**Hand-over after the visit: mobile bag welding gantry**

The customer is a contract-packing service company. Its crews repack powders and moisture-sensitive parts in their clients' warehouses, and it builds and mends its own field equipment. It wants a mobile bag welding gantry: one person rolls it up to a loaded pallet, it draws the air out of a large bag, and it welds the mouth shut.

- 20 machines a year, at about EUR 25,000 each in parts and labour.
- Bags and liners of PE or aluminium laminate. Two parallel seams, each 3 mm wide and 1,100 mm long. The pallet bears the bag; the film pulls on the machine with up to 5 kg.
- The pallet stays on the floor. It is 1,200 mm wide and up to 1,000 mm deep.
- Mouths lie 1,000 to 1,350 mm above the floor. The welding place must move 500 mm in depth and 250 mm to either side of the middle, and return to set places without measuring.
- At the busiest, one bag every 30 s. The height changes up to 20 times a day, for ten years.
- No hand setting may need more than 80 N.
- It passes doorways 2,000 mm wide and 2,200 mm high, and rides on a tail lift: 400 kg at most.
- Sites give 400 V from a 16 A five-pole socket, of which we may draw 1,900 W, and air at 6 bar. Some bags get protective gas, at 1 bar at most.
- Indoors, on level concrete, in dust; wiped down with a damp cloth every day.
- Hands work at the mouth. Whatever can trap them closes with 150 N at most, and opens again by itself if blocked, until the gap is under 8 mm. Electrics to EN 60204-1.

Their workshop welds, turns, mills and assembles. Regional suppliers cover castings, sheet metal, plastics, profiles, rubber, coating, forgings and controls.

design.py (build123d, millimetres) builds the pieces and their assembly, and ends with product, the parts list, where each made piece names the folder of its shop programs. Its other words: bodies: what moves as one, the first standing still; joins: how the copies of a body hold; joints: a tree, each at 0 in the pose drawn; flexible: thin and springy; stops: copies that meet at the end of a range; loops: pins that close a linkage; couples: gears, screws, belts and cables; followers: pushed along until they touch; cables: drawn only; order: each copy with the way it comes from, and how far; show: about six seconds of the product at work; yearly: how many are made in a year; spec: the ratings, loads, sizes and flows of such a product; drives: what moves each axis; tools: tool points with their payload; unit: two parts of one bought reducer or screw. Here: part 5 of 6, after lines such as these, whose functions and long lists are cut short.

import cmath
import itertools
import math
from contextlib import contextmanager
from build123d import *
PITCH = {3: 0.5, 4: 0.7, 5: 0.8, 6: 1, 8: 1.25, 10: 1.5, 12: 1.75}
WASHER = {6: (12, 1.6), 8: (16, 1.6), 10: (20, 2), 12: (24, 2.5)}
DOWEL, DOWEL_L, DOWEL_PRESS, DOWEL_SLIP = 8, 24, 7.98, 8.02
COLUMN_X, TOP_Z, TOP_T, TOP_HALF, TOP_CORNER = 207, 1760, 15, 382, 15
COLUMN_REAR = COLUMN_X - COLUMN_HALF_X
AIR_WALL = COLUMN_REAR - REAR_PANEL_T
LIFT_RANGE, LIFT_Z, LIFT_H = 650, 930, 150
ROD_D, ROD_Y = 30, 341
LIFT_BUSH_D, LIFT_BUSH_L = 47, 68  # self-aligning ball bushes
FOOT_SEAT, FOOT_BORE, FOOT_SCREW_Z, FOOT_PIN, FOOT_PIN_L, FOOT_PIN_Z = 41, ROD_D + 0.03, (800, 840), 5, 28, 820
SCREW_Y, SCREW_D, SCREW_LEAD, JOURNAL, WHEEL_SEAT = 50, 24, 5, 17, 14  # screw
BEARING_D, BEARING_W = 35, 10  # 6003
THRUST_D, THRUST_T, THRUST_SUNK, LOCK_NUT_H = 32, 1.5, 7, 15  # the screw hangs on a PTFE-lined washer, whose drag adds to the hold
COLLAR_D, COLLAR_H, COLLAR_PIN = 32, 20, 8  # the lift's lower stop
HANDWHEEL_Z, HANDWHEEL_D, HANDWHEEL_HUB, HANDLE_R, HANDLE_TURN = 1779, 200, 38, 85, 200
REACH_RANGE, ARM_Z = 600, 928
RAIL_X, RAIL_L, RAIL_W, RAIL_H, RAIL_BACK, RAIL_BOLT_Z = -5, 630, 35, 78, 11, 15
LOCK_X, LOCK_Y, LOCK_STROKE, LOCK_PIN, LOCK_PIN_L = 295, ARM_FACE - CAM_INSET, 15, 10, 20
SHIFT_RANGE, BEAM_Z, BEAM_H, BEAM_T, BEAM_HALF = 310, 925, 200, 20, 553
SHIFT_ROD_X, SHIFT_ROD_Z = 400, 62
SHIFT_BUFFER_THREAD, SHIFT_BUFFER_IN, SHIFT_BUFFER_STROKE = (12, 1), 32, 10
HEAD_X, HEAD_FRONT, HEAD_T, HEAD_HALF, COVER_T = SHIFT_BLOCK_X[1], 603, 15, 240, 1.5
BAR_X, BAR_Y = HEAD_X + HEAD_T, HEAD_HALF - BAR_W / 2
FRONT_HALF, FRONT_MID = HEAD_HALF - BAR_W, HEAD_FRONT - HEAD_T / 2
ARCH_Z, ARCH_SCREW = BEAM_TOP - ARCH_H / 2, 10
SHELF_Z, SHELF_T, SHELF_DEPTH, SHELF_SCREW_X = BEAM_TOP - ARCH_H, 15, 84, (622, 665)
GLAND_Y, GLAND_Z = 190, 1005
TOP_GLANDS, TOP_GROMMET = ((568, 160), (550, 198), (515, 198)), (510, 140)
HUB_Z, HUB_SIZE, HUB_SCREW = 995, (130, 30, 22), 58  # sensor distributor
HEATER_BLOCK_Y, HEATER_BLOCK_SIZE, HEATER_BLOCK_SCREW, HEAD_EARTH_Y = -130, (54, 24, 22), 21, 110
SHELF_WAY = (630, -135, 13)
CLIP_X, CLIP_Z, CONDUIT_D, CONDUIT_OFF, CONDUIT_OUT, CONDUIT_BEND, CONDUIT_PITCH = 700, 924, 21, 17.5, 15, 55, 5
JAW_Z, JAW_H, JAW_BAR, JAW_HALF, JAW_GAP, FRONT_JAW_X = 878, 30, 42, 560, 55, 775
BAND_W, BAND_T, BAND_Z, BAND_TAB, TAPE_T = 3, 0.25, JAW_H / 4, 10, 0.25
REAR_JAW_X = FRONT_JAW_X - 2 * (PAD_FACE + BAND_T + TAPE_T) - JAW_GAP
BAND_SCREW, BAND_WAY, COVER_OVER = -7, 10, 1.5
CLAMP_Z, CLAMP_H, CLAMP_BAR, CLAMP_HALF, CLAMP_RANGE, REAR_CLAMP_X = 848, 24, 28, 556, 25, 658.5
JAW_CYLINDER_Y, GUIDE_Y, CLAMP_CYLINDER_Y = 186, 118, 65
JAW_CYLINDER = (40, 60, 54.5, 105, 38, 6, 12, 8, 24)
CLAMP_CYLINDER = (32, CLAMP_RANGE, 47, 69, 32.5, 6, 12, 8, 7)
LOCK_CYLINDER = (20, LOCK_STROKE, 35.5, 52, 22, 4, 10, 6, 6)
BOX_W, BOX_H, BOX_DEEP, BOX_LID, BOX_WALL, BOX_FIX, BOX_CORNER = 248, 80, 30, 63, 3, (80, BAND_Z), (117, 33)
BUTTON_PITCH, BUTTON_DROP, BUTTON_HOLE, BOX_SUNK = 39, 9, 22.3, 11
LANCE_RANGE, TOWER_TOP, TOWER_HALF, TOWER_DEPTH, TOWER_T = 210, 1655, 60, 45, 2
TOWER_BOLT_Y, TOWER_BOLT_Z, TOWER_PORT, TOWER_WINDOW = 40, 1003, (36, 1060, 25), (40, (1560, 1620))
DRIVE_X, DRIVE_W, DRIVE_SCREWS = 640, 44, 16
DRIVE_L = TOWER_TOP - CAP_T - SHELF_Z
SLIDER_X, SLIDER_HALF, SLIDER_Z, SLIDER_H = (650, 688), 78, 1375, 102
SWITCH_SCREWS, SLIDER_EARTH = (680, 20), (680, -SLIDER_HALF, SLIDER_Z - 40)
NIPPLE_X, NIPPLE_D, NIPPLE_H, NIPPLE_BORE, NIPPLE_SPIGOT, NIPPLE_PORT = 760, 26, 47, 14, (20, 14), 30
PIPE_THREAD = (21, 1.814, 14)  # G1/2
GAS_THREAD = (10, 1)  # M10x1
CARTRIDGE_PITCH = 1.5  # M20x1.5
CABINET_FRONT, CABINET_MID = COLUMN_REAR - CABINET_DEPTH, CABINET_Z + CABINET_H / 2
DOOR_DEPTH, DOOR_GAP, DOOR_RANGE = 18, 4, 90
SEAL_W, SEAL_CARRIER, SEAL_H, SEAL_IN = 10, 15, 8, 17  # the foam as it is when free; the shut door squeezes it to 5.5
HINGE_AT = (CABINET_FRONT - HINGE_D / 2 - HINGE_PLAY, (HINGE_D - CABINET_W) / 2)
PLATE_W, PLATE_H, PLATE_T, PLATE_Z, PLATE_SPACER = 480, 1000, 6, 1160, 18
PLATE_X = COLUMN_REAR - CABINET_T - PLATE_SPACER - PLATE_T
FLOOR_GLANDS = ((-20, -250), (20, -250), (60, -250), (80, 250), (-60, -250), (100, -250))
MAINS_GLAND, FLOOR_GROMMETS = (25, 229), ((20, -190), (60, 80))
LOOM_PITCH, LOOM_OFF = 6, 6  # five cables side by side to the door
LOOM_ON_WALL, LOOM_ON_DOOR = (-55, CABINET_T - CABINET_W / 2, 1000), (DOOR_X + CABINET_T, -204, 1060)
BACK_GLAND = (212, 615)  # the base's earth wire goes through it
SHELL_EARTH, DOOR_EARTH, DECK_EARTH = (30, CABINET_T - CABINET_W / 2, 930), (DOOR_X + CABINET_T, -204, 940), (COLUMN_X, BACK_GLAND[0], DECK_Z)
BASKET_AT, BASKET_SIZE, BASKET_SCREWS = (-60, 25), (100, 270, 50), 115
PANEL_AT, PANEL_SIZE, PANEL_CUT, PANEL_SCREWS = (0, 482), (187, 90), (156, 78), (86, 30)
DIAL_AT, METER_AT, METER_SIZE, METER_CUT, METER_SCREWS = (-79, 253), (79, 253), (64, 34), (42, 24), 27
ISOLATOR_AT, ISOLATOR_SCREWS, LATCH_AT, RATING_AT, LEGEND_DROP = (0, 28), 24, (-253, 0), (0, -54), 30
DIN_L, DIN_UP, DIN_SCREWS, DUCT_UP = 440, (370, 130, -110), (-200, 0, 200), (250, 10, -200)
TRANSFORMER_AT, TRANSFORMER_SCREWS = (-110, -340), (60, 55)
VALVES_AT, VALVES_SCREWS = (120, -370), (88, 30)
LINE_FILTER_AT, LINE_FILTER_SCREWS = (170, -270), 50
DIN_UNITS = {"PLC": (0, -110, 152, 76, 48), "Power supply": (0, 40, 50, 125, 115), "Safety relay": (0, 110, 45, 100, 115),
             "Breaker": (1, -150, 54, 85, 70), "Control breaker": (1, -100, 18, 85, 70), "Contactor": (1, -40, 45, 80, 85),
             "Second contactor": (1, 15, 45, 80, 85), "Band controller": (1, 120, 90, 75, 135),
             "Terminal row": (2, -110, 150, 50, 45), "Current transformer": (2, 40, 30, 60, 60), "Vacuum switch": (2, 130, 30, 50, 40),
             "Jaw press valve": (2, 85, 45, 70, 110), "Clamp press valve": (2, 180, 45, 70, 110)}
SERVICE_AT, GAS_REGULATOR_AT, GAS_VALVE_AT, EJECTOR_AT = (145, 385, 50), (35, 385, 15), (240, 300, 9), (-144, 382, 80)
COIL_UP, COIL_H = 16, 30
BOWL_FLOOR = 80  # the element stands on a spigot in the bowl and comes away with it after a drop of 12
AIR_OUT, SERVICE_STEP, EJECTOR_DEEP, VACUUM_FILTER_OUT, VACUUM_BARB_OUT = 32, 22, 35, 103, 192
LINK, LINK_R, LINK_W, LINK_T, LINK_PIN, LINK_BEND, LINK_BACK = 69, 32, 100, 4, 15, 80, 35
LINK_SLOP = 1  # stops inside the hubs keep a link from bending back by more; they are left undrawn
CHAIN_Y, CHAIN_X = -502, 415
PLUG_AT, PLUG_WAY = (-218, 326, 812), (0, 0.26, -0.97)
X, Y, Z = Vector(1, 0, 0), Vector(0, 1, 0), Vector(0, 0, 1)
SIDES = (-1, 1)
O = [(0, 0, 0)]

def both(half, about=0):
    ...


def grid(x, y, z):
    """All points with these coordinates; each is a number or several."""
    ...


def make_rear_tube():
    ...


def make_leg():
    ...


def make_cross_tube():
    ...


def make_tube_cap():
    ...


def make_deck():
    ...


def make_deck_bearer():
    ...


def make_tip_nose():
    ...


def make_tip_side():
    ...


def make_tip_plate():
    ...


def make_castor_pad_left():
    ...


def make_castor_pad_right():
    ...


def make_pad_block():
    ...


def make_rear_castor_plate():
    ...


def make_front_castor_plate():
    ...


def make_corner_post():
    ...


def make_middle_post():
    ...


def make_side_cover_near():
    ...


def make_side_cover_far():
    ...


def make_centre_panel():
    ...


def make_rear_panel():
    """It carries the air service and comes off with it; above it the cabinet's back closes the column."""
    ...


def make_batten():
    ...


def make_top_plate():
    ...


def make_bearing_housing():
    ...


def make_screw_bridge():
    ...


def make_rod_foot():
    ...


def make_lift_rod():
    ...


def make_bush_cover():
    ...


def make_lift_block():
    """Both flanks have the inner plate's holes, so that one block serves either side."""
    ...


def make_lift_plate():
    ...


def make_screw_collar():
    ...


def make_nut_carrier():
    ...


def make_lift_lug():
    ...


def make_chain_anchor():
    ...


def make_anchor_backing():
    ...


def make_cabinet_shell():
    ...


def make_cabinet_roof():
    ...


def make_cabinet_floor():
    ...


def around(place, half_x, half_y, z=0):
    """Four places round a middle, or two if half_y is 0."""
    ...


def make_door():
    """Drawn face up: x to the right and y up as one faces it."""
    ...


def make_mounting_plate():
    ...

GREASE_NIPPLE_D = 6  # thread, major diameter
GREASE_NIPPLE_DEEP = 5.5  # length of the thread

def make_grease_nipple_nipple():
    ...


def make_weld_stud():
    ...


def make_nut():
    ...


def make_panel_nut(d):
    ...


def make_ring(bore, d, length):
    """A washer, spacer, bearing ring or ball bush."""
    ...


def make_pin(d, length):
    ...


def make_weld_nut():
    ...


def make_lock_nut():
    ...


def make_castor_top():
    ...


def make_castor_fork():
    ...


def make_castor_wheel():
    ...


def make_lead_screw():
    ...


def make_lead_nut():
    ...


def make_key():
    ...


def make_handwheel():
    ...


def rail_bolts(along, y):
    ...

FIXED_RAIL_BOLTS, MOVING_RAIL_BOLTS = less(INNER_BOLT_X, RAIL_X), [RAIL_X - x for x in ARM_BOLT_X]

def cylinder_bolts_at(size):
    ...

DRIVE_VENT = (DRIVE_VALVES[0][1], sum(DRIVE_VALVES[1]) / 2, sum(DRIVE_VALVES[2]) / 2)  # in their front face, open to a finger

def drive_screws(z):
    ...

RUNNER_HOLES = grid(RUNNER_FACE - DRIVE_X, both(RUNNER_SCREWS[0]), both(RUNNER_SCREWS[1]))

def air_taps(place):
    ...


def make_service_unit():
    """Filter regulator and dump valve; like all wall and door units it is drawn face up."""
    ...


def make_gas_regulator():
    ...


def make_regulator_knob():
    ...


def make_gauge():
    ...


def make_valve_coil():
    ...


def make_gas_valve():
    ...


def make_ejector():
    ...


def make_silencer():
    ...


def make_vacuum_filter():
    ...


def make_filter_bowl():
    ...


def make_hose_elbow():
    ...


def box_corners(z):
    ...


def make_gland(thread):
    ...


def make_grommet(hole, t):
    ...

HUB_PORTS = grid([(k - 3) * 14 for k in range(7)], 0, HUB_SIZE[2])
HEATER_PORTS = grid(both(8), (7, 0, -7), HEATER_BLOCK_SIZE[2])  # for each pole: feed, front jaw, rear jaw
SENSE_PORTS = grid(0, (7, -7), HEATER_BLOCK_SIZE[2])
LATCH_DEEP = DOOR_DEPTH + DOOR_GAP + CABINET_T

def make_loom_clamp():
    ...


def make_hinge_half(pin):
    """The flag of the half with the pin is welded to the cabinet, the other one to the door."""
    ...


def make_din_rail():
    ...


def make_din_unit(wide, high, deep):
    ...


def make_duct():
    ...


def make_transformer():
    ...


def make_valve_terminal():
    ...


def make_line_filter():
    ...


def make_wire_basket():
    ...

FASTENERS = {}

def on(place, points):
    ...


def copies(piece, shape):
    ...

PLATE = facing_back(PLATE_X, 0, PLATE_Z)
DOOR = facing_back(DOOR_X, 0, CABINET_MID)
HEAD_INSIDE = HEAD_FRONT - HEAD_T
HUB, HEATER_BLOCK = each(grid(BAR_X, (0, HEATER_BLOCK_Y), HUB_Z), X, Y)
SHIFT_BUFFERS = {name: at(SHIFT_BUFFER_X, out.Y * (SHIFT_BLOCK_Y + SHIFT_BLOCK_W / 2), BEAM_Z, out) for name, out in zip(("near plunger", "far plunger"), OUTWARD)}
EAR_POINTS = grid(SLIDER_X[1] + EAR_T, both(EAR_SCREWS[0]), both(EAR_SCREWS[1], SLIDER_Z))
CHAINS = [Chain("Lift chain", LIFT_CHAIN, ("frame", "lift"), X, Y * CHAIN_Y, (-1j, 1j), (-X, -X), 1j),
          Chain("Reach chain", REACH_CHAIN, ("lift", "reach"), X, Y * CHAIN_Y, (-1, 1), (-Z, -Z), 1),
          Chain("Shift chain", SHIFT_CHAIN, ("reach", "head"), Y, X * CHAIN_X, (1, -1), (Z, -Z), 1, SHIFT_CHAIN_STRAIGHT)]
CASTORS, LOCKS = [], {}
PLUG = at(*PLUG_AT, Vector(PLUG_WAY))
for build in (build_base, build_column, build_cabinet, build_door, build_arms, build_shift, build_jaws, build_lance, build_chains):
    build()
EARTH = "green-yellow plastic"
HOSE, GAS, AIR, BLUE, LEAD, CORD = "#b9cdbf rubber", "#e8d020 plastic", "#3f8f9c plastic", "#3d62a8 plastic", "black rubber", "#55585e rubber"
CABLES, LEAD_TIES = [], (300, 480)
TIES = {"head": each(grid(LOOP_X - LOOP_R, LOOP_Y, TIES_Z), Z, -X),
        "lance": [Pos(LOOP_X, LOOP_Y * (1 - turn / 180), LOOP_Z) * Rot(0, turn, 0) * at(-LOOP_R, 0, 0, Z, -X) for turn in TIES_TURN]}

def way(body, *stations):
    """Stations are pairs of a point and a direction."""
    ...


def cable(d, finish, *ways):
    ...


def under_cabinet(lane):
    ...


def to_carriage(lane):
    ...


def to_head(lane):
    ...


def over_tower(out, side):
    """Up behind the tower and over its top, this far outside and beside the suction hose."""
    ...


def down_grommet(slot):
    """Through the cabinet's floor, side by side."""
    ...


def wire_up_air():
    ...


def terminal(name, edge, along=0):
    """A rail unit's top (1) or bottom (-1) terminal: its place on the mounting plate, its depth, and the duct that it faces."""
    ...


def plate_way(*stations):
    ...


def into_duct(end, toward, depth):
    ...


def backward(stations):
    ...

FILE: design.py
def wire_up_cabinet():
    rim = DIN_L / 2 + 5
    mains, filtered = terminal("Terminal row", -1, -50), (LINE_FILTER_AT[0], LINE_FILTER_AT[1] + 24, 22, DUCT_UP[2])
    primary, valves = (TRANSFORMER_AT[0], TRANSFORMER_AT[1] + 14, 138, DUCT_UP[2]), (VALVES_AT[0], VALVES_AT[1] + 43, 70, DUCT_UP[2])
    links = [(terminal("Breaker", -1), terminal("Contactor", -1)), (terminal("Contactor", 1), terminal("Second contactor", 1)),
             (terminal("Second contactor", -1), filtered), ((filtered[0] - 30, *filtered[1:]), terminal("Band controller", -1, 30)),
             (terminal("Band controller", -1), primary), (terminal("Breaker", 1, -18), terminal("Control breaker", 1)),
             (terminal("Control breaker", -1), terminal("Power supply", -1)), (terminal("Power supply", -1, 18), terminal("Safety relay", -1)),
             (terminal("Safety relay", -1, 8), terminal("Contactor", 1, -18)), (terminal("Power supply", -1, -18), terminal("PLC", -1, 50)),
             (terminal("PLC", -1, 30), terminal("Band controller", 1)), (terminal("PLC", -1, 10), valves), (terminal("PLC", -1, -10), terminal("Terminal row", 1, 30)),
             (terminal("Vacuum switch", 1), terminal("Terminal row", 1, 50)), (terminal("Current transformer", 1), terminal("Band controller", -1, -20))]
    # The safety relay: in from the stop button and the reed switches; out to the dump coil, the second contactor, the valves' supply and both press valves; to and from the PLC
    links += [(terminal("Safety relay", -1, along), end) for along, end in (
        (-20, terminal("Terminal row", 1, 65)), (-15, terminal("Terminal row", 1, -10)), (-10, terminal("Second contactor", 1, 18)), (-5, (valves[0] - 17, *valves[1:])),
        (13, terminal("Jaw press valve", 1)), (19, terminal("Clamp press valve", 1)), (4, terminal("PLC", -1, 70)))]
    for k, (a, b) in enumerate(links):
        depth, toward = 16 + 5 * (k % 8), math.copysign(1, b[0] - a[0])
        if a[3] == b[3]:
            stations = into_duct(a, toward, depth) + backward(into_duct(b, -toward, depth))
        else:
            turn = [((rim, a[3], depth), (1, 0, 0)), ((rim + 25, a[3] + math.copysign(30, b[3] - a[3]), depth), (0, b[3] - a[3], 0)),
                    ((rim + 25, b[3] + math.copysign(30, a[3] - b[3]), depth), (0, b[3] - a[3], 0)), ((rim, b[3], depth), (-1, 0, 0))]
            stations = into_duct(a, 1, depth) + turn + backward(into_duct(b, 1, depth))
        cable(4, LEAD if k < 7 else BLUE, plate_way(*stations))

    # To the door, in a hanging loop beside the hinges
    doors = [(terminal("Terminal row", 1, -50), ISOLATOR_AT, 19, -20, 45), (terminal("Breaker", 1, 12), ISOLATOR_AT, 19, 15, 45), (terminal("PLC", -1, -30), PANEL_AT, 77, 0, 25),
             (terminal("Band controller", 1, 20), METER_AT, 20, 0, 22), (terminal("Band controller", 1, 40), DIAL_AT, 0, -10, 22)]
    for k, (end, place, right, up, deep) in enumerate(doors):
        depth, (x, y, z) = 20 + 7 * k, (DOOR * Pos(place[0] + right, place[1] + up, -deep)).position
        wall, door = Vector(LOOM_ON_WALL) + Vector(LOOM_PITCH * (2 - k), LOOM_OFF), Vector(LOOM_ON_DOOR) + Vector(LOOM_OFF, LOOM_PITCH * (2 - k))
        last = [((x, y - 40, z - 25), Y), ((x, y, z), Z)] if right == 0 else [((x, y - 30, z), Y), ((x, y, z), Y)]
        cable(5, LEAD, plate_way(*into_duct(end, 1, depth), ((rim, end[3], depth), (1, 0, 0))),
              way("frame", ((PLATE_X - depth - 30, -255, PLATE_Z + end[3] - 5), (-1, 0, -0.3)), ((-10 - depth, -255, PLATE_Z + end[3] - 80), (-0.3, 0, -1)), (wall + Z * 15, -Z), (wall - Z * 15, -Z),
                  ((-100, -245, 905 + LOOM_PITCH * k), (-0.7, 0.7, 0))),
              way("door", (door - Z * 15, Z), (door + Z * 15, Z), ((-140, door.Y, last[0][0][2] - 40), Z), *last))

    # The mains cord hangs coiled on the far arm
    x, y = MAINS_GLAND
    start = (PLATE * Pos(*mains[:3])).position
    coil = [((-163 - 2.5 * k + 26 * math.cos(k * math.pi / 2), 385 + (124 - 2 * k) * math.cos(k * math.pi / 2), 856 + 176 * math.sin(k * math.pi / 2)),
             (-0.2 * math.sin(k * math.pi / 2), -math.sin(k * math.pi / 2), math.cos(k * math.pi / 2))) for k in range(10)]
    cable(13, CORD, way("frame", (start, -Z), ((x + 15, start.Y, 998), (-1, 0, -0.6)), ((x - 10, y - 20, 900), (-0.1, 0.1, -1)), ((x, y, 600), -Z), ((x, y, 535), -Z), ((22, 433, 308), Y), ((-10, 556, 560), (-0.25, 0, 1))),
          way("lift", *coil, ((-214, 312, 900), -Z)), way("plug", (PLUG_AT, PLUG_WAY), ((PLUG * Pos(0, 0, 18)).position, PLUG_WAY)))
    x, y = FLOOR_GLANDS[3]
    for k, (place, right) in enumerate(((GAS_VALVE_AT, 0), (SERVICE_AT, SERVICE_STEP))):
        plug = (AIR_WALL - AIR_OUT - 35, place[0] - right, place[1] + 56)
        exit = (x, y) if k == 0 else (FLOOR_GROMMETS[1][0], FLOOR_GROMMETS[1][1] + 10)
        cable(6, LEAD, way("frame", ((PLATE * Pos(*terminal("Terminal row", -1, -30 + 20 * k)[:3])).position, -Z), ((20, exit[1] - 10, 950), -Z), ((-65, exit[1], 800), -Z),
                           ((*exit, 610), -Z), ((*exit, 535), -Z), (plug, -Z)))


def wire_up_earth():
    """From the terminal row to the studs of cabinet and base, and a strap from the cabinet's stud to the door's."""
    shell, base = ((PLATE * Pos(*terminal("Terminal row", -1, along)[:3])).position for along in (25, -68))
    lug = lambda stud, up, side: Vector(stud) + up * 3 + side * WASHER[8][0] / 2
    cable(6, EARTH, way("frame", (shell, -Z), ((35, shell.Y - 20, 995), (-0.6, -1, 0)), ((25, -250, 985), -Y), (lug(SHELL_EARTH, Y, Z), -Z)))
    cable(6, EARTH, way("frame", (lug(SHELL_EARTH, Y, -X), -X), ((-35, -275, 875), (-0.4, 0.3, -0.9)), ((-105, -240, 790), (-0.9, 0.4, 0))), way("door", (lug(DOOR_EARTH, X, -Z), Z)))
    cable(6, EARTH, way("frame", (base, -Z), ((35, base.Y + 8, 995), (-1, 0.3, -0.6)), ((45, 200, 700), -Z), ((COLUMN_REAR - 25, *BACK_GLAND), X), ((COLUMN_REAR + 35, *BACK_GLAND), X),
                        ((COLUMN_X, BACK_GLAND[0] + 30, 540), -Z), ((COLUMN_X, BACK_GLAND[0] + 38, 255), -Z), (lug(DECK_EARTH, Z, Y), -Y)))


def through_conduit(side, aside=0, up=0):
    """Out of the front gland, along the arch bar and down the post, this far off the middle."""
    y, x, gland = side * (FRONT_HALF - CONDUIT_OFF) + aside, FRONT_JAW_X + CONDUIT_OUT, side * GLAND_Y + aside
    return way("head", *[((at_x, gland, GLAND_Z + up), X) for at_x in (HEAD_INSIDE - 5, HEAD_FRONT + 27)], *[((at_x, y, ARCH_Z + up), X) for at_x in (CLIP_X - 15, x - CONDUIT_BEND)],
               *[((x + up, y, z), -Z) for z in (ARCH_Z - CONDUIT_BEND, CLIP_Z - 20)])


def through_post(out, up):
    return way("head", *[((FRONT_JAW_X + BAND_WAY + out, y, JAW_Z - JAW_H / 2 - 3 + up), -Y) for y in (1 - FRONT_HALF, -HEAD_HALF - 2)])


def behind_bar(body, y, up, out=0):
    """A place behind the front (head) or rear (jaw) bars, in line with their terminals; up counts in bands' heights."""
    back, toward = (FRONT_JAW_X, -1) if body == "head" else (REAR_JAW_X, 1)
    return Vector(back + toward * (BAND_SCREW - out), y, JAW_Z + up * BAND_Z)


def band_end(body, up):
    """The last of a lead, along the back of its jaw and into the upper (1) or lower (-1) band clamp at the near end."""
    return way(body, *[(behind_bar(body, -y, up * share), -Y) for y, share in ((LEAD_TIES[0], 0.3), (LEAD_TIES[1], 0.3), (JAW_HALF - 12, 1), (JAW_HALF + 3, 1))])


def reverse(stations):
    return [[body, point, [-c for c in heading]] for body, point, heading in stations[::-1]]


def out_of_cabinet(k, start):
    x, y = FLOOR_GLANDS[k]
    return way("frame", *start, ((x, y, 610), -Z), ((x, y, 540), -Z), ((x + 15, y - 50, 500), (0.35, -1, 0)))

def down_gland(k):
    x, y = TOP_GLANDS[k]
    return way("head", (((x + CHAIN_X) / 2 + 15, y - 8, 1120 + 7 * k), X), ((x, y, 1060), -Z), ((x, y, 1012), -Z))


def down_top_grommet(x, y):
    entry = Vector(*TOP_GROMMET, 0) + Vector(x, y)
    return way("head", ((462 + x / 2, entry.Y + 22, 1104 + x), (1, -0.7, 0)), (entry + Z * 1050, -Z), (entry + Z * 1015, -Z))


def wire_up_heater():
    """The two bands of a jaw lie in series and the two jaws in parallel, so bands that face each other have the same voltage."""
    secondary = [(PLATE * Pos(TRANSFORMER_AT[0] + 50, TRANSFORMER_AT[1] + up, 138)).position for up in both(6)]
    core = (PLATE * Pos(*terminal("Current transformer", -1)[:3])).position
    ports = [Vector(port) for port in on(HEATER_BLOCK, HEATER_PORTS)]
    cable(6, LEAD, way("frame", (secondary[1], -Y), ((10, 0, 900), Z), (core + Y * 8, Z)))
    starts = [(secondary[0], -Y)], [(core - Y * 8, -Z), ((0, -120, 900), (0, -0.6, -1))]
    for k, (up, start, lane) in enumerate(zip(SIDES, starts, ((21, -21), (21, -12)))):
        feed, front, rear = ports[3 * k:3 * k + 3]
        cable(6, LEAD, out_of_cabinet(k, start), to_head(lane), down_gland(k), way("head", ((560 - 15 * k, 120, 982), -Y), ((545 - 15 * k, feed.Y + 50, 1000), (-0.2, -1, 0)), (feed, -X)))
        cable(4, LEAD, way("head", (front, X)), through_conduit(-1, -1.1, 3.4 * up), through_post(-1.3, 2.1 * up), band_end("head", up))
        x, y = SHELF_WAY[0] + 2.2 * up, SHELF_WAY[1]
        cable(4, LEAD, way("head", (rear, X)), through_conduit(-1, 2.9, 2.1 * up)[:2],
              way("head", ((x + 20, y - 32, GLAND_Z + 5 + 2.1 * up), Y), ((x, y, SHELF_Z + 4), -Z), ((x, y, SHELF_Z - SHELF_T - 3), -Z)),
              way("jaw", (behind_bar("jaw", -FRONT_HALF, 4.5 + 0.3 * up), (0, -1, -0.8))), band_end("jaw", up))
    for body in ("head", "jaw"):  # a link joins the far ends of upper and lower band
        cable(4, LEAD, way(body, (behind_bar(body, JAW_HALF + 3, 1), -Y), (behind_bar(body, JAW_HALF - 16, 1.3), -Y), (behind_bar(body, JAW_HALF - 27, 0), -Z),
                           (behind_bar(body, JAW_HALF - 16, -1.3), Y), (behind_bar(body, JAW_HALF + 3, -1), Y)))
    for y in LEAD_TIES:
        middle = behind_bar("jaw", -y, 0)
        cable(2, "white plastic", way("jaw", *[(middle + spoke * 5.5, spoke.cross(Y)) for spoke in (X, -Z, -X, Z, X)]))

    # The band voltage goes to the controller in a screened twisted pair of its own, from the front jaw's two terminals
    end, fork = terminal("Band controller", -1, 15), behind_bar("head", 50 - JAW_HALF, 0, 4)
    start = plate_way(*into_duct(end, 1, 12), ((DIN_L / 2 + 5, end[3], 12), (1, 0, 0)))
    inward, outward = on(HEATER_BLOCK, SENSE_PORTS)
    cable(6, CORD, start, out_of_cabinet(5, [((PLATE_X - 12, -258, PLATE_Z + end[3] - 40), -Z)]), to_head((21, 20)), down_top_grommet(-12, 0),
          way("head", ((510, 80, 975), -Y), ((512, HEATER_BLOCK_Y + 45, 1000), (-0.1, -1, 0.1)), (inward, -X)))
    cable(4, CORD, way("head", (outward, X)), through_conduit(-1, -3.6), through_post(2.5, 0), way("head", (behind_bar("head", -LEAD_TIES[0], 0, 4), -Y), (fork, -Y)))
    for up in SIDES:
        cable(2, CORD, way("head", (fork, -Y), (behind_bar("head", -JAW_HALF - 3, up, 1), -Y)))


def wire_up_head():
    rows = [(PLATE * Pos(*terminal("Terminal row", -1, along)[:3])).position for along in (65, 45, 55, 35)]
    cable(8, CORD, out_of_cabinet(2, [(rows[0], -Z), ((10, -20, 965), (0, -1, -0.5)), ((0, -215, 800), -Z)]), to_head((12, -20)), down_gland(2),
          way("head", ((490, 160, 975), (-0.4, -1, 0)), ((BAR_X + 16, 75, 950), -Y), ((BAR_X + 14, 40, HUB_Z - HUB_SIZE[1] / 2), Z)))
    # The button box has a twelve-core cable of its own: four buttons with their common, and four cores for the two channels of the stop
    x = FRONT_JAW_X + CONDUIT_OUT
    cable(8, CORD, out_of_cabinet(4, [(rows[2], -Z), ((0, -10, 955), (-0.2, -1, -0.5)), ((-45, -215, 800), -Z)]), to_head((11, -10)), down_top_grommet(12, 0),
          way("head", ((545, 168, 988), (1, 0.7, 0))), through_conduit(1),
          way("head", ((x, FRONT_HALF - CONDUIT_OFF - 28, JAW_Z), -Y), ((x, BOX_W / 2 - 12, JAW_Z), -Y), ((FRONT_JAW_X + BOX_DEEP + BOX_LID - BOX_WALL - 40, 2 * BUTTON_PITCH, JAW_Z - BUTTON_DROP), X)))

    # Reed switches in the cylinders' slots: each of the four reports a gap under 6, and the far jaw cylinder also the open jaw
    ports = [way("head", (port, X)) for port in on(HUB * Pos(0, 0, 8), HUB_PORTS)]
    for port, (_, _, side, length, *_), y, z, x, face in ((0, JAW_CYLINDER, -JAW_CYLINDER_Y, JAW_Z, 565, 1), (1, CLAMP_CYLINDER, -CLAMP_CYLINDER_Y, CLAMP_Z, 565, 1),
                                                          (2, CLAMP_CYLINDER, CLAMP_CYLINDER_Y, CLAMP_Z, 565, -1), (5, JAW_CYLINDER, JAW_CYLINDER_Y, JAW_Z, 565, -1),
                                                          (6, JAW_CYLINDER, JAW_CYLINDER_Y, JAW_Z, 505, 1)):
        slot, rear = y + face * (side / 2 - 1.5), HEAD_INSIDE - length
        cable(3, LEAD, ports[port], way("head", ((500, 0.5 * slot, 935), (-0.2, math.copysign(0.7, y), -0.7)), ((rear - 18, 0.96 * slot, z + 20), -Z), ((rear - 2, slot, z), X), ((x, slot, z), X)))
    slot = DRIVE_W / 2 - 1.5
    cable(3, LEAD, ports[4], way("head", ((TOP_GROMMET[0], 90, 992), Y), *[((TOP_GROMMET[0], TOP_GROMMET[1] - 12, z), Z) for z in (1015, 1035)], ((550, 55, 1058), (0.7, -0.7, 0)),
                                 *[((x, TOWER_PORT[0] - 6, TOWER_PORT[1]), X) for x in both(8, HEAD_FRONT)], ((DRIVE_X - 4, slot + 5, 1090), (0.3, -0.2, 1)),
                                 *[((DRIVE_X, slot, z), Z) for z in (1120, SLIDER_Z + LANCE_RANGE)]))
    lane = (4, -21)
    cable(5, LEAD, way("frame", (rows[1], -Z), ((0, 0, 960), (0, -1, -0.5)), ((-10, -160, 760), -Z), *down_grommet(10), ((15, -255, 520), -Y)),
          under_cabinet(lane), to_head(lane), over_tower(0, 16), way("lance", ((725, 62, 1590), (-0.3, 0.3, -1)), ((SWITCH_SCREWS[0] + 18, SLIDER_HALF + 15, 1520), (-0.4, 0, -1)), ((SWITCH_SCREWS[0], SLIDER_HALF + 15, SLIDER_Z + 72), -Z)))

    # Earth: through the chains to a serrated bolt in the head, and on over the tower to the lance's far ear
    lane, bolt = (11, 12), Vector(BAR_X + 2.5, HEAD_EARTH_Y, HUB_Z)
    cable(4, EARTH, way("frame", (rows[3], -Z), ((-5, 10, 950), (0, -1, -0.5)), ((-15, -160, 750), -Z), *down_grommet(11), ((22, -255, 520), -Y)),
          under_cabinet(lane), to_head(lane), down_top_grommet(-3, 12), way("head", ((480, 145, 992), (-1, -0.3, 0)), (bolt + Y * 6, (-0.2, -1, 0))))
    cable(4, EARTH, way("head", (bolt - Z * 6, (0.3, 0, -1)), ((490, 135, 972), (1, 0.6, 0.3))), reverse(down_top_grommet(3, 12)[1:]), way("head", ((530, 100, 1085), (0.3, -1, 0))), over_tower(10, 13)[2:],
          way("lance", ((738, 52, 1600), (-0.3, 0.2, -1)), ((698, 58, 1490), -Z), (Vector(EAR_POINTS[3]) + Vector(2.5, 0, 5), -Z)))
    # A strap bonds the near ear to the slider
    cable(3, EARTH, way("lance", (Vector(EAR_POINTS[1]) + Vector(2, -6), -Y), ((702, -92, SLIDER_Z - 8), -Z), (Vector(SLIDER_EARTH) + Vector(6, -2), (-1, 0.2, -0.3))))


def tie_hoses():
    """White cable ties round the bundle over the tower and at the ends of the chains."""
    ring = [(27 * x, 27 * y) for x, y in ((1, 0), (0.92, 0.92), (0, 1), (-0.92, 0.92), (-1, 0), (-0.85, -0.85), (0, -1), (0.92, -0.92))]
    for station in (0, 1, -1):
        places = [to_carriage(lane)[station] for lane in ring]
        points = [Vector(point) for _, point, _ in places]
        cable(2.5, "white plastic", way(places[0][0], *[(points[k % 8], points[(k + 1) % 8] - points[k - 1]) for k in range(9)]))
    rim = [(-13, 0, 270), (0, -20, 0), (23, 0, 90), (17, 26, 180), (-3, 19, 230)]
    for body, ties in TIES.items():
        for tie in ties:
            cable(2.5, "white plastic", way(body, *[((tie * Pos(x, y)).position, (tie * Rot(0, 0, turn)).x_axis.direction) for x, y, turn in rim + rim[:1]]))


for route in (wire_up_air, wire_up_cabinet, wire_up_earth, wire_up_heater, wire_up_head, tie_hoses):
    route()


# ---------------------------------------------------------------- materials and bought parts

STEEL, ALLOY, PROFILE, SHAFT = "stainless steel 304", "aluminium 6061-T6", "aluminium 6063-T6", "hardened shaft steel"
BRUSHED, ANODISED, BEIGE, BLACK = "stainless steel", "aluminium", "#d6d0c4 paint", "black plastic"
MADE = {
    (STEEL, BRUSHED): ["Rear tube", "Leg", "Cross tube", "Tube cap", "Deck", "Deck bearer", "Tip nose", "Tip side", "Tip plate", "Castor pad left",
                       "Castor pad right", "Pad block", "Rear castor plate", "Front castor plate", "Side cover near", "Side cover far", "Centre panel",
                       "Rear panel", "Bush cover", "Screw collar", "Lift lug", "Cam", "Lock pin", "Chain mast", "Head side cover", "Head top cover", "Push rod",
                       "Tower", "Lance", "Lance end", "Nozzle face", "Nozzle back", "Filter shell", "Filter front", "Filter flange", "Filter lid", "Nipple", "Lance ear", "Vibrator pad"],
    (ALLOY, ANODISED): ["Batten", "Top plate", "Bearing housing", "Screw bridge", "Rod foot", "Lift block", "Lift plate", "Nut carrier",
                        "Inner plate", "Arm", "Reach lock block", "Chain anchor", "Anchor backing", "Chain tray", "Drop plate", "Beam", "End block", "Shift block",
                        "Shift lock block", "Chain foot", "Head back", "Head front", "Arch bar near", "Arch bar far", "Head cheek near", "Head cheek far", "Arch post",
                        "Shelf", "Jaw lug", "Tower cap", "Slider", "Lance stop"],
    (PROFILE, ANODISED): ["Corner post", "Middle post", "Front jaw bar", "Rear jaw bar", "Rear upper jaw bar", "Front clamp bar", "Rear clamp bar"],
    (SHAFT, "ground steel"): ["Lift rod", "Shift rod", "Jaw guide rod", "Clamp guide rod", "Lance rod"],
    ("steel DC01", BEIGE): ["Cabinet shell", "Cabinet roof", "Cabinet floor", "Door"],
    ("aluminium 5052-H32", ANODISED): ["Mounting plate"],
    ("silicone", "#eee9e0 rubber"): ["Clamp strip"],
    ("foam", "#eee9e0 rubber"): ["Sponge", "Filter gasket"],
    ("PTFE", "#eeebe2 plastic"): ["Tension block"],
    ("stainless spring steel 301", "bright steel"): ["Tension spring"],
    ("brass C360", "nickel"): ["Band clamp"],
}


def threads(points, way, d, depth, pitch=None, male=False):
    return [{"male": male, "d": d, "pitch": pitch or PITCH[d], "from": list(p), "to": list(Vector(p) + way * depth)} for p in points]


def coil_thread(x):
    return threads([(x, COIL_UP + COIL_H + 6, AIR_OUT)], -Y, 8, 8, 0.75, True)


def unit(name, *parts):
    """parts: name, material, finish, grams, and threads if it has any."""
    return {part: {"bought": name, "material": material, "finish": finish, "grams": grams, **({"threads": rest[0]} if rest else {})}
            for part, material, finish, grams, *rest in parts}


PLAIN_SCREWS = {"Cap screw": "ISO4762", "Hex bolt": "ISO4017", "Button screw": "ISO7380"}
SCREW_NAMES = {"Cap screw": "socket cap screw", "Hex bolt": "hexagon screw", "Button screw": "button head screw", "Sunk screw": "ISO 10642 countersunk socket screw",
               "Panel screw": "ISO 7380-2 flanged button screw", "Washer bolt": "ISO 10644 hexagon screw with captive washer",
               "Flange bolt": "DIN 6921 serrated flange bolt"}


def fastener(name, kind, m, length):
    patch = ", with locking patch" * name.startswith("Locked")
    if kind in PLAIN_SCREWS and not patch:
        return {"bought": f"{PLAIN_SCREWS[kind]} M{m}x{length}", "finish": BRUSHED}
    start, end = 0.62 * m * (kind == "Sunk screw"), length - (WASHER[m][1] if kind == "Washer bolt" else 0)
    return {"bought": f"{SCREW_NAMES[kind]} M{m}x{length} A2{patch}", "material": STEEL, "finish": BRUSHED,
            "threads": threads([(0, 0, -start)], -Z, m, end - start, male=True)}


def cylinder(name, size, grams):
    bore, stroke, _, _, _, m, _, rod_m, out = size
    bolts = [threads(cylinder_bolts_at(size), -Z, m, 16)] if m > 4 else []
    kind = {"Jaw": "double acting, long rod, with reed switches", "Clamp": "double acting, with reed switch", "Lock": "spring extended"}[name]
    return unit(f"compact air cylinder ISO 21287, {bore} x {stroke}, {kind}, twin push-in fittings",
                (name + " cylinder", ALLOY, ANODISED, grams[0], *bolts), (name + " piston", STEEL, "ground steel", grams[1], threads([(0, 0, out)], -Z, rod_m, 14)))


DIN_NAMES = {"PLC": ("PLC 24 V, 16 inputs, 16 outputs", 450), "Power supply": ("rail power supply 230 V to 24 V 5 A", 600),
             "Safety relay": ("configurable safety relay 24 V, 20 inputs with test pulses, 4 two-channel outputs", 280), "Breaker": ("circuit breaker 3-pole 6 A, type D", 360),
             "Control breaker": ("circuit breaker 1-pole 2 A, type C", 120), "Contactor": ("contactor 400 V 12 A, coil 24 V", 350),
             "Second contactor": ("contactor 400 V 12 A, coil 24 V, mirror contact", 350),
             "Band controller": ("heat-seal band temperature controller 400 V 25 A with over-temperature cut-out", 500),
             "Terminal row": ("double-level terminal blocks 4 mm2, 48 ways with earth", 450), "Current transformer": ("current transformer 100 A", 150),
             "Vacuum switch": ("vacuum switch 24 V, -1 to 0 bar", 80),
             **{f"{part} press valve": (f"safe pressure select valve 24 V, two monitored channels, with sealed {bar} bar regulator and pressure switch", 600)
                for part, bar in (("Jaw", 0.5), ("Clamp", 0.6))}}
GREY, WHITE, RED, YELLOW, KNOB_BLUE = "#c9cbc8 plastic", "white plastic", "#d2261c plastic", "#f0c010 plastic", "#1560c0 plastic"
BOUGHT = {
    **{name: fastener(name, *size) for name, size in FASTENERS.items()},
    "Nut": {"bought": "ISO4032 M8", "finish": BRUSHED}, "Earth washer": {"bought": "ISO7089 M8"}, "Dome nut": {"bought": "DIN1587 M6", "finish": BRUSHED},
    "Wing nut": {"bought": "DIN315 M5", "finish": BRUSHED},
    "Bearing outer ring": {"bought": "BEARING 6003"}, "Bearing inner ring": {"bought": "BEARING 6003"},
    **unit("weld stud M8x20 A2", ("Earth stud", STEEL, BRUSHED, 8, threads([(0, 0, 20)], -Z, 8, 17, male=True))),
    "Grub screw": {"bought": "ISO4026 M3x5", "finish": BRUSHED},
    **unit("grease nipple M6, DIN 71412 A, straight", ("Grease nipple", "zinc steel", "zinc steel", 3.1, threads(O, -Z, GREASE_NIPPLE_D, GREASE_NIPPLE_DEEP, male=True))),
    **unit("star knob 25, M5x12 stud, DIN 6336, with locking patch", ("Star knob", "PA6-GF30", BLACK, 8, threads(O, -Z, 5, 12, male=True))),
    **unit(f"spring pin ISO 8752 {FOOT_PIN} x {FOOT_PIN_L}", ("Foot pin", "stainless spring steel 301", BRUSHED, 3)),
    **unit("washer 6.4 x 25 x 2", ("Hub washer", STEEL, BRUSHED, 7)),
    **unit("spacer sleeve 6.6 x 12 x 18", ("Plate spacer", "mild steel S235", "zinc steel", 12)),
    **unit("parallel key DIN 6885 5 x 5 x 25", ("Key", "steel C45", "bright steel", 5)),
    **unit("precision lock nut ZM17, M17x1, ground face, with two locking screws", ("Lock nut", "steel C45", "bright steel", 45, threads(O, Z, JOURNAL, LOCK_NUT_H, 1))),
    **unit("PTFE-lined thrust washer ISO 6525 18 x 32 x 1.5", ("Thrust washer", "phosphor bronze", "bronze", 6)),
    **unit("spring pin ISO 8752 8 x 32", ("Spring pin", "spring steel", "blackened steel", 8)),
    **unit("weld nut DIN 929 M6 A2", ("Weld nut", STEEL, BRUSHED, 3, threads(O, Z, 6, 5))),
    "Dowel": {"bought": f"ISO2338 {DOWEL}x{DOWEL_L}"},
    **unit("self-aligning linear ball bush 30 x 47 x 68, sealed, 8.3 kN dynamic, 8.2 kN static", ("Lift bush", "bearing steel 100Cr6", "bright steel", 200)),
    **unit("linear ball bush KH3050, sealed", ("Shift bush", "bearing steel 100Cr6", "bright steel", 95)),
    **unit("linear ball bush KH1228, sealed", ("Small ball bush", "bearing steel 100Cr6", "bright steel", 19)),
    **unit("linear ball bush LMK16L, long, with square flange", ("Guide bush", "bearing steel 100Cr6", "bright steel", 170)),
    **unit("wrapped composite bush 16 x 18 x 15", ("Plain bush", "mild steel S235", "zinc steel", 6)),
    **unit("swivel castor with brake, 80 mm nylon wheel, 200 kg", ("Castor top", "mild steel S235", "zinc steel", 260), ("Castor fork", "mild steel S235", "zinc steel", 330),
           ("Castor wheel", "PA6", "#cfd3dc plastic", 110)),
    **unit("trapezoidal lead screw Tr24x5 with machined ends and flanged bronze nut, self-locking",
           ("Lead screw", "steel C45", "bright steel", 2700, threads([(0, 0, HANDWHEEL_Z)], -Z, JOURNAL, 27, 1, True) + threads([(0, 0, HANDWHEEL_Z + 35.5)], -Z, 6, 16)),
           ("Lead nut", "phosphor bronze", "bronze", 300)),
    **unit("handwheel 200 with revolving handle, bore 14 with keyway", ("Handwheel", "bakelite", BLACK, 800)),
    **unit("full-extension telescopic rail 35 x 78 x 630 with synchronising rack and end dampers, for 71 kg acting 500 mm ahead of the moving rail's middle",
           ("Fixed rail", "steel C45", "zinc steel", 3000, threads(rail_bolts(FIXED_RAIL_BOLTS, 0), Y, 10, RAIL_BACK)), ("Middle rail", "steel C45", "zinc steel", 2500),
           ("Rail damper", "TPE", "#e0a818 rubber", 1),
           ("Moving rail", "steel C45", "zinc steel", 3000, threads(rail_bolts(MOVING_RAIL_BOLTS, 0), Y, 10, RAIL_BACK))),
    **cylinder("Jaw", JAW_CYLINDER, (480, 160)), **cylinder("Clamp", CLAMP_CYLINDER, (270, 90)), **cylinder("Lock", LOCK_CYLINDER, (120, 35)),
    **unit("rodless air cylinder, 25 bore, with end cushions, reed switch, a pilot check valve against falling, and a 0.6 bar regulator with return flow in its down port",
           ("Rodless cylinder", ALLOY, ANODISED, 1700, threads(drive_screws(0), Z, 5, 12) + threads(drive_screws(DRIVE_L), -Z, 5, 12) + threads([DRIVE_VENT], -X, 5, 6)),
           ("Runner", ALLOY, ANODISED, 220, threads(RUNNER_HOLES, -X, 5, 9.5))),
    **unit("hand vent valve M5 with push button and sealing ring", ("Vent valve", "brass CW617N", "nickel", 5, threads(O, -Z, 5, 5, male=True))),
    **unit("rubber buffer 12 x 20, M4", ("Buffer", "rubber NR", "black rubber", 4, threads(O, -Z, 4, 10, male=True))),
    **unit("hydraulic shock absorber M12x1, 10 mm stroke, 9 J, for 25 to 72 kg, with return spring, fixed stop and lock nut",
           ("Shift buffer", "steel C45", "blackened steel", 38, threads(O, -Z, SHIFT_BUFFER_THREAD[0], SHIFT_BUFFER_IN, SHIFT_BUFFER_THREAD[1], True)),
           ("Shift plunger", "stainless steel 420", "ground steel", 5)),
    **unit("adjustable clamping lever M6x14 with brass tip", ("Clamp lever", "zinc", "black paint", 35, threads(O, -Z, 6, 14, male=True))),
    **unit("coaxial valve G1/2, air-piloted, with 19 mm hose tail and clip", ("Coaxial valve", "brass CW617N", "nickel", 650, threads(O, Z, PIPE_THREAD[0], PIPE_THREAD[2] + 1, PIPE_THREAD[1]))),
    **unit("push-in elbow M10x1 taper, with sealant, for 10 mm tube", ("Gas elbow", "PBT-GF30", BLACK, 18, threads(O, -Z, GAS_THREAD[0], 6, GAS_THREAD[1], True))),
    **unit("push-in Y connector 10 mm", ("Gas fork", "PBT-GF30", BLACK, 16)),
    **unit("in-line check valve 10 mm", ("Check valve", "PBT-GF30", BLACK, 20)),
    **unit("sintered filter cartridge 44 x 110, M20x1.5", ("Filter cartridge", "HDPE", WHITE, 45, threads(O, -Z, NIPPLE_SPIGOT[0], 10, CARTRIDGE_PITCH))),
    **unit("pneumatic ball vibrator, 8 mm ball", ("Vibrator", "aluminium A380", "black paint", 120), ("Vibrator insert", "PA6", YELLOW, 15)),
    **unit("air service unit G1/4: filter regulator with dump valve, 10 bar",
           ("Service unit", "aluminium A380", ANODISED, 650, coil_thread(SERVICE_STEP) + threads(air_taps(SERVICE_AT), Z, 5, 10) + threads([(-SERVICE_STEP, -8, AIR_OUT + 20)], -Z, 9.7, 9, 0.907)),
           ("Air knob", "acetal (POM)", KNOB_BLUE, 15)),
    **unit("gas pressure regulator G1/4, 0.1 to 1 bar, relieving", ("Gas regulator", "aluminium A380", "dark grey paint", 350, threads(air_taps(GAS_REGULATOR_AT), Z, 5, 10) + threads([(0, -8, AIR_OUT + 20)], -Z, 9.7, 9, 0.907)),
           ("Gas knob", "acetal (POM)", KNOB_BLUE, 15)),
    **unit("pressure gauge 40 mm, G1/8", ("Gauge", "ABS", WHITE, 60, threads(O, -Z, 9.7, 8, 0.907, True))),
    **unit("solenoid coil 24 V 3 W with plug", ("Valve coil", "PA6-GF30", BLACK, 90)),
    **unit("knurled coil nut M8x0.75", ("Coil nut", "PA6-GF30", BLACK, 1, threads(O, Z, 8, 5, 0.75))),
    **unit("2/2 gas valve G1/4, normally closed", ("Gas valve", "brass CW617N", "brass", 280, coil_thread(0) + threads(air_taps(GAS_VALVE_AT), Z, 5, 10))),
    **unit("multi-stage vacuum ejector with silencer", ("Ejector", ALLOY, ANODISED, 620, threads(air_taps(EJECTOR_AT), Z, 5, 10) + threads([(0, 0, EJECTOR_DEEP)], -Z, 26.4, 16, 1.814)),
           ("Silencer", "PP", BLACK, 70)),
    **unit("vacuum filter G3/4 with hose elbow", ("Vacuum filter", "PP", BLACK, 120, threads(O, -Z, 26.4, 14, 1.814, True)), ("Filter bowl", "PC", "clear", 50),
           ("Filter element", "HDPE", WHITE, 15), ("Hose elbow", "brass CW617N", "nickel", 190)),
    **unit("heat-seal band 3 x 0.25 x 1100, coppered ends, 24 V 18 A", ("Heater band", "stainless spring steel 301", "bright steel", 8)),
    **unit("silicone sealing pad 10 x 4, 60 Shore A", ("Jaw pad", "silicone", "#b5533c rubber", 52)),
    **unit("self-adhesive PTFE glass cloth tape 0.25", ("Band cover", "glass fabric", "#b98d66 plastic", 28)),
    **unit("control box base 248 x 80 x 30, IP65", ("Button box", "PC", GREY, 180, threads(box_corners(BOX_DEEP), -Z, 4, 12)
                                                     + threads(grid((BOX_W / 2, BOX_WALL - BOX_W / 2), 0, CONDUIT_OUT), -X, 20, BOX_WALL, 1.5))),
    **unit("blanking plug M20x1.5", ("Blanking plug", "PA6", GREY, 3, threads(O, -Z, 20, 6, 1.5, True))),
    **unit("control box lid with four push buttons and a two-channel emergency stop, 24 V", ("Button lid", "PC", GREY, 260), ("Button holder", "PA6", BLACK, 40),
           ("Release button", "PA6", WHITE, 2), ("Start button", "PA6", "#178a48 plastic", 2), ("Reset button", "PA6", RED, 2), ("Stop button", "PA6", RED, 20), ("Stop collar", "PA6", YELLOW, 4)),
    **unit("cable gland M20x1.5", ("Gland", "PA6", GREY, 9, threads(O, -Z, 20, 9, 1.5, True))),
    **unit("cable gland M20x1.5 with insert for its cables", ("Front gland", "PA6", GREY, 9, threads(O, -Z, 20, 9, 1.5, True))),
    **unit("lock nut M20x1.5", ("Gland nut", "PA6", GREY, 2, threads(O, Z, 20, 5, 1.5))),
    **unit("panel nut M22x1.5", ("Panel nut", "zinc", "zinc steel", 8, threads(O, Z, 22, 5, 1.5))),
    **unit("rubber grommet for a 40 mm hole", ("Grommet", "rubber EPDM", "black rubber", 5)),
    **unit("open hose grommet for a 25 mm hole in 2 mm sheet", ("Tower grommet", "rubber EPDM", "black rubber", 3)),
    **unit("corrugated conduit 21 mm, 0.2 m", ("Conduit", "PA6", "#74797e plastic", 11)),
    **unit("two-pole distribution block 6 mm2, 57 A, finger-safe, with two through terminals for sensing wires", ("Heater block", "PA6", GREY, 45)),
    **unit("self-adhesive cable clamp for five cables", ("Loom clamp", "PA6", WHITE, 5)),
    **unit("conduit clip 21 mm", ("Conduit clip", "PA6", "#74797e plastic", 4)),
    **unit("passive sensor distributor, seven ways and a trunk", ("Sensor distributor", "PBT-GF30", YELLOW, 110)),
    **unit("safety position switch 24 V with M12 plug", ("Safety switch", "PA6-GF30", RED, 90), ("Switch plug", "PA6", BLACK, 25)),
    **unit("plug IEC 60309, 5-pole, 400 V 16 A", ("Mains plug", "PA6", RED, 170)),
    **unit("text operator panel 24 V, 187 x 90", ("Operator panel", "ABS", GREY, 300, threads(around((0, 0), *PANEL_SCREWS), Z, 4, 6)), ("Display", "glass", "#3a5f8a plastic", 10)),
    **unit("temperature meter 0 to 10 V", ("Meter", "ABS", BLACK, 50, threads(around((0, 0), METER_SCREWS, 0), Z, 4, 6)), ("Meter window", "PC", WHITE, 2)),
    **unit("ten-turn potentiometer 2k with counting dial, M22", ("Dial", "ABS", BLACK, 45, threads(O, -Z, 22, 10, 1.5, True))),
    **unit("lockable isolator handle, red on yellow", ("Isolator front", "PA6", YELLOW, 50, threads(around((0, 0), ISOLATOR_SCREWS, ISOLATOR_SCREWS), Z, 4, 9)), ("Isolator handle", "PA6", RED, 25)),
    **unit("isolator switch 3-pole 400 V 25 A", ("Isolator", "PA6", GREY, 140)),
    **unit("quarter-turn cabinet latch M22 with friction ring", ("Latch housing", "PA6-GF30", "#23283a plastic", 18, threads(O, -Z, 22, LATCH_DEEP - 2, 1.5, True)),
           ("Latch spindle", "zinc", "zinc steel", 22, threads([(0, 0, -LATCH_DEEP - 2.8)], Z, 5, 10))),
    **unit("ramped latch tongue 28 mm", ("Latch tongue", "mild steel S235", "zinc steel", 16)),
    **unit("weld-on hinge 10 x 50, pin half", ("Hinge pin half", "mild steel S235", "dark grey paint", 16)),
    **unit("weld-on hinge 10 x 50, eye half", ("Hinge eye half", "mild steel S235", "dark grey paint", 10)),
    **unit(f"self-adhesive PVC strip {SEAL_W} x {SEAL_CARRIER}", ("Seal carrier", "PVC", BLACK, 280)),
    **unit(f"soft polyurethane foam door seal {SEAL_W} x {SEAL_H}", ("Door seal", "foam", "black rubber", 40)),
    **unit("self-adhesive legend plate 52 x 16", ("Legend plate", "acrylic", BLACK, 1)),
    **unit("self-adhesive rating plate 74 x 62", ("Rating plate", ALLOY, "#141e3c paint", 10)),
    **unit("top-hat rail EN 60715 35 x 7.5", ("DIN rail", "galvanised steel DX51D", "zinc steel", 150)),
    **unit("slotted wiring duct 40 x 60", ("Wiring duct", "PVC", "#8c9094 plastic", 160)),
    **unit("impulse safety transformer 400 V to 48 V, 1800 VA at 20 % duty, with thermal cut-out", ("Transformer", "electrical steel M400-50A", "dark grey paint", 11000)),
    **unit("valve terminal 24 V with flow controls: eight 5/2 valves, one normally closed 2/2 valve, two pressure zones, relieving regulator plate 1 bar for the 2/2 valve, sealed regulator plate 3 bar with return flow in the up port of the third 5/2 valve", ("Valve terminal", ALLOY, ANODISED, 1600)),
    **unit("line filter 400 V 10 A", ("Line filter", "galvanised steel DX51D", "zinc steel", 450)),
    **unit("wire cable basket 100 x 50 with fixing plates", ("Wire basket", "mild steel S235", "zinc steel", 330, threads(grid(0, both(BASKET_SCREWS), 0), -Z, 5, 6))),
}
for part, (name, grams) in DIN_NAMES.items():
    BOUGHT |= unit(name, (part, "PC-ABS V0", GREY, grams))
for chain in CHAINS:
    BOUGHT |= unit(f"energy chain 64 x 100, pitch {LINK}, {len(chain.bodies)} links with end brackets",
                   *[(f"{chain.name} {part}", "PA6-GF30", BLACK, 105) for part in ("link", "pin end", "eye end")])
for part in ("Heater band", "Band cover", "Conduit"):
    BOUGHT[part]["flexible"] = True


# ---------------------------------------------------------------- motion

def joint(name, kind, base, moves, place, axis, span=None, **more):
    return {"name": name, "type": kind, "on": base, "moves": moves, "at": list(place), "axis": list(axis), **({"range": list(span)} if span else {}), **more}


def chain_hinges(chain):
    bodies, bends = [chain.ends[0], *chain.bodies], chain.bends()
    return [joint(f"{chain.name} {k + 1}", "hinge", bodies[k], bodies[k + 1], chain.point(k), chain.axis, (-(LINK_SLOP if k else LINK_BACK) - bends[k], LINK_BEND - bends[k]), limp=k > 0)
            for k in range(chain.rigid, len(chain.bodies))]


def carried(lift, reach, shift):
    """The three slides, and the chains rolling along; two pivots of each chain settle by themselves."""
    move = {"lift": lift, "reach": reach, "shift": shift}
    for chain, travel in zip(CHAINS, (lift, reach, shift)):
        bends = [now - drawn for now, drawn in zip(chain.bends(travel), chain.bends())]
        move |= {f"{chain.name} {k + 1}": round(bends[k], 3) for k in range(chain.rigid + 1, len(chain.bodies) - 1)}
    return move


UNLOCKED = {"near lock": LOCK_STROKE, "far lock": LOCK_STROKE, "shift lock": LOCK_STROKE}
JOINTS = [
    joint("lift", "slide", "frame", "lift", (COLUMN_X, 0, LIFT_Z), Z, (0, LIFT_RANGE), holds_by=["Lead nut-1", "Lead screw-1"]),
    joint("handwheel", "hinge", "frame", "screw", (COLUMN_X, SCREW_Y, HANDWHEEL_Z), Z),
    joint("reach", "slide", "lift", "reach", (RAIL_X, 0, ARM_Z), X, (0, REACH_RANGE), after={"near lock": LOCK_STROKE, "far lock": LOCK_STROKE}, holds_by=["Lock pin-1", "Cam-1"]),
    joint("rails", "slide", "lift", "rails", (RAIL_X, 0, ARM_Z), X),
    joint("shift", "slide", "reach", "head", (SHIFT_ROD_X, 0, BEAM_Z), Y, both(SHIFT_RANGE), after={"shift lock": LOCK_STROKE}, holds_by=["Lock pin-3", "Cam-8"]),
    *[joint(name, "slide", body, name, top.position, Z, (0, LOCK_STROKE)) for name, (body, top) in LOCKS.items()],
    *[joint(name, "slide", "head", name, place.position, -place.z_axis.direction, (0, SHIFT_BUFFER_STROKE)) for name, place in SHIFT_BUFFERS.items()],
    joint("lance", "slide", "head", "lance", (DRIVE_X, 0, SLIDER_Z), Z, (0, LANCE_RANGE)),
    joint("jaw", "slide", "head", "jaw", (REAR_JAW_X, 0, JAW_Z), X, (0, JAW_GAP), after={"lance": LANCE_RANGE}),
    # The clamp also shuts fully while the lance is down: its sponge then gives half its depth round the nozzle
    joint("clamp", "slide", "head", "clamp", (REAR_CLAMP_X, 0, CLAMP_Z), X, (0, CLAMP_RANGE), after={"lance": LANCE_RANGE}),
    joint("door", "hinge", "frame", "door", (*HINGE_AT, CABINET_MID), Z, (0, DOOR_RANGE), after={"latch": 90}, holds_by="hand", lifts_off=True),
    joint("latch", "hinge", "door", "latch", (DOOR * Pos(*LATCH_AT)).position, X, holds_by=["Latch spindle-1", "Latch housing-1"]),
    *[hinge for name, swivel, axle in CASTORS for hinge in (
        joint(name + " swivel", "hinge", "frame", name + " fork", swivel.position, Z),
        joint(name + " wheel", "hinge", name + " fork", name + " wheel", axle.position, axle.y_axis.direction))],
    joint("plug", "ball", "lift", "plug", PLUG_AT, PLUG.z_axis.direction, slack=True),  # it hangs on its cord, coiled over the far arm for storage
    *[hinge for chain in CHAINS for hinge in chain_hinges(chain)],
]


def drive(name, parts, bore, count, speed, rod=0, spring=0, bar=(6, 8)):
    """Air cylinders at 6 bar; 8 bar is the most that the regulator gives. One that pulls loses its rod's area and its spring's force."""
    area = count * math.pi * (bore ** 2 - rod ** 2) / 4
    rated, peak = (round(pressure / 10 * area - spring) for pressure in bar)
    return {"joint": name, "by": parts, "rated": rated, "peak": peak, "speed": speed}


SHOW_STEPS, SHOW_LIFT = 10, 335
SHOW = [
    {"move": {"lance": LANCE_RANGE, **UNLOCKED}, "seconds": 0.7},
    *[{"move": carried(*(end * k / SHOW_STEPS for end in (SHOW_LIFT, REACH_RANGE / 2, -SHIFT_RANGE))), "seconds": 0.25, "steady": True} for k in range(1, SHOW_STEPS + 1)],
    {"move": {"lance": 0, **dict.fromkeys(UNLOCKED, 0)}, "seconds": 0.7},
    {"move": {"clamp": 17.5}, "seconds": 0.5},
    {"move": {"lance": LANCE_RANGE}, "seconds": 0.7},
    {"move": {"clamp": CLAMP_RANGE, "jaw": JAW_GAP}, "seconds": 0.7},
    {"move": {"clamp": 0, "jaw": 0}, "seconds": 0.7},
]

if __name__ == "__main__":
    assembly = Compound(children=[
        *copies("Rear tube", make_rear_tube()),  # Rear tube
        *copies("Leg", make_leg()),  # Leg
        *copies("Cross tube", make_cross_tube()),  # Cross tube
        *copies("Deck bearer", make_deck_bearer()),  # Deck bearer
        *copies("Deck", make_deck()),  # Deck
        *copies("Tube cap", make_tube_cap()),  # Tube cap
        *copies("Tip nose", make_tip_nose()),  # Tip nose
        *copies("Tip plate", make_tip_plate()),  # Tip plate
        *copies("Tip side", make_tip_side()),  # Tip side
        *copies("Castor pad right", make_castor_pad_right()),  # Castor pad right
        *copies("Castor pad left", make_castor_pad_left()),  # Castor pad left

        *copies("Earth stud", make_weld_stud()),  # Earth stud
        *copies("Earth washer", make_ring(8.4, *WASHER[8])),  # Earth washer
        *copies("Nut", make_nut()),  # Nut
        *copies("Pad block", make_pad_block()),  # Pad block
        *copies("Castor top", make_castor_top()),  # Castor top
        *copies("Castor fork", make_castor_fork()),  # Castor fork
        *copies("Castor wheel", make_castor_wheel()),  # Castor wheel
        *copies("Rear castor plate", make_rear_castor_plate()),  # Rear castor plate
        *copies("Front castor plate", make_front_castor_plate()),  # Front castor plate
        *copies("Middle post", make_middle_post()),  # Middle post
        *copies("Corner post", make_corner_post()),  # Corner post
        *copies("Screw bridge", make_screw_bridge()),  # Screw bridge
        *copies("Bearing outer ring", make_ring(22.9, BEARING_D, BEARING_W)),  # Bearing outer ring
        *copies("Bearing inner ring", make_ring(JOURNAL, 22.8, BEARING_W)),  # Bearing inner ring
        *copies("Lead screw", make_lead_screw()),  # Lead screw
        *copies("Lead nut", make_lead_nut()),  # Lead nut
        *copies("Nut carrier", make_nut_carrier()),  # Nut carrier
        *copies("Grease nipple", make_grease_nipple_nipple()),  # Grease nipple
        *copies("Screw collar", make_screw_collar()),  # Screw collar
        *copies("Spring pin", make_pin(COLLAR_PIN, COLLAR_D)),  # Spring pin
        *copies("Lift lug", make_lift_lug()),  # Lift lug
        *copies("Weld nut", make_weld_nut()),  # Weld nut
        *copies("Batten", make_batten()),  # Batten
        *copies("Rear panel", make_rear_panel()),  # Rear panel
        *copies("Service unit", make_service_unit()),  # Service unit
        *copies("Air knob", make_regulator_knob()),  # Air knob
        *copies("Gas regulator", make_gas_regulator()),  # Gas regulator
        *copies("Gas knob", make_regulator_knob()),  # Gas knob
        *copies("Gas valve", make_gas_valve()),  # Gas valve
        *copies("Ejector", make_ejector()),  # Ejector
        *copies("Silencer", make_silencer()),  # Silencer
        *copies("Gauge", make_gauge()),  # Gauge
        *copies("Valve coil", make_valve_coil()),  # Valve coil
        *copies("Coil nut", make_ring(8, 14, 5)),  # Coil nut
        *copies("Vacuum filter", make_vacuum_filter()),  # Vacuum filter
        *copies("Filter bowl", make_filter_bowl()),  # Filter bowl
        *copies("Filter element", make_ring(34, 42, BOWL_FLOOR)),  # Filter element
        *copies("Hose elbow", make_hose_elbow()),  # Hose elbow
        *copies("Side cover near", make_side_cover_near()),  # Side cover near
        *copies("Rod foot", make_rod_foot()),  # Rod foot
        *copies("Foot pin", make_pin(FOOT_PIN, FOOT_PIN_L)),  # Foot pin
        *copies("Lift rod", make_lift_rod()),  # Lift rod
        *copies("Lift block", make_lift_block()),  # Lift block
        *copies("Lift bush", make_ring(ROD_D + 0.06, LIFT_BUSH_D, LIFT_BUSH_L)),  # Lift bush
        *copies("Bush cover", make_bush_cover()),  # Bush cover
        *copies("Dowel", make_pin(DOWEL, DOWEL_L)),  # Dowel
        *copies("Side cover far", make_side_cover_far()),  # Side cover far
        *copies("Bearing housing", make_bearing_housing()),  # Bearing housing
        *copies("Thrust washer", make_ring(JOURNAL + 1, THRUST_D, THRUST_T)),  # Thrust washer
        *copies("Lock nut", make_lock_nut()),  # Lock nut
        *copies("Top plate", make_top_plate()),  # Top plate
        *copies("Key", make_key()),  # Key
        *copies("Handwheel", make_handwheel()),  # Handwheel
        *copies("Hub washer", make_ring(6.4, 25, 2)),  # Hub washer
        *copies("Centre panel", make_centre_panel()),  # Centre panel
        *copies("Lift plate", make_lift_plate()),  # Lift plate
        *copies("Cabinet shell", make_cabinet_shell()),  # Cabinet shell
        *copies("Cabinet floor", make_cabinet_floor()),  # Cabinet floor
        *copies("Cabinet roof", make_cabinet_roof()),  # Cabinet roof
        *copies("Hinge pin half", make_hinge_half(True)),  # Hinge pin half
        *copies("Gland", make_gland(9)),  # Gland
        *copies("Gland nut", make_panel_nut(20)),  # Gland nut
        *copies("Grommet", make_grommet(40, COVER_T)),  # Grommet
        *copies("Loom clamp", make_loom_clamp()),  # Loom clamp
        *copies("Wire basket", make_wire_basket()),  # Wire basket
        *copies("Chain anchor", make_chain_anchor()),  # Chain anchor
        *copies("Anchor backing", make_anchor_backing()),  # Anchor backing
        *copies("Plate spacer", make_ring(6.6, 12, PLATE_SPACER)),  # Plate spacer
        *copies("Mounting plate", make_mounting_plate()),  # Mounting plate
        *copies("DIN rail", make_din_rail()),  # DIN rail
        *copies("Wiring duct", make_duct()),  # Wiring duct
        *copies("Transformer", make_transformer()),  # Transformer
        *copies("Valve terminal", make_valve_terminal()),  # Valve terminal
        *copies("Line filter", make_line_filter()),  # Line filter
        *copies("PLC", make_din_unit(*DIN_UNITS["PLC"][2:])),  # PLC
        *copies("Power supply", make_din_unit(*DIN_UNITS["Power supply"][2:])),  # Power supply
        *copies("Safety relay", make_din_unit(*DIN_UNITS["Safety relay"][2:])),  # Safety relay
        *copies("Breaker", make_din_unit(*DIN_UNITS["Breaker"][2:])),  # Breaker
        *copies("Control breaker", make_din_unit(*DIN_UNITS["Control breaker"][2:])),  # Control breaker
        *copies("Contactor", make_din_unit(*DIN_UNITS["Contactor"][2:])),  # Contactor
        *copies("Second contactor", make_din_unit(*DIN_UNITS["Second contactor"][2:])),  # Second contactor
        *copies("Band controller", make_din_unit(*DIN_UNITS["Band controller"][2:])),  # Band controller
        *copies("Terminal row", make_din_unit(*DIN_UNITS["Terminal row"][2:])),  # Terminal row
        *copies("Current transformer", make_din_unit(*DIN_UNITS["Current transformer"][2:])),  # Current transformer
        *copies("Vacuum switch", make_din_unit(*DIN_UNITS["Vacuum switch"][2:])),  # Vacuum switch
        *copies("Jaw press valve", make_din_unit(*DIN_UNITS["Jaw press valve"][2:])),  # Jaw press valve
        *copies("Clamp press valve", make_din_unit(*DIN_UNITS["Clamp press valve"][2:])),  # Clamp press valve
        *copies("Door", make_door()),  # Door
        *copies("Hinge eye half", make_hinge_half(False)),  # Hinge eye half
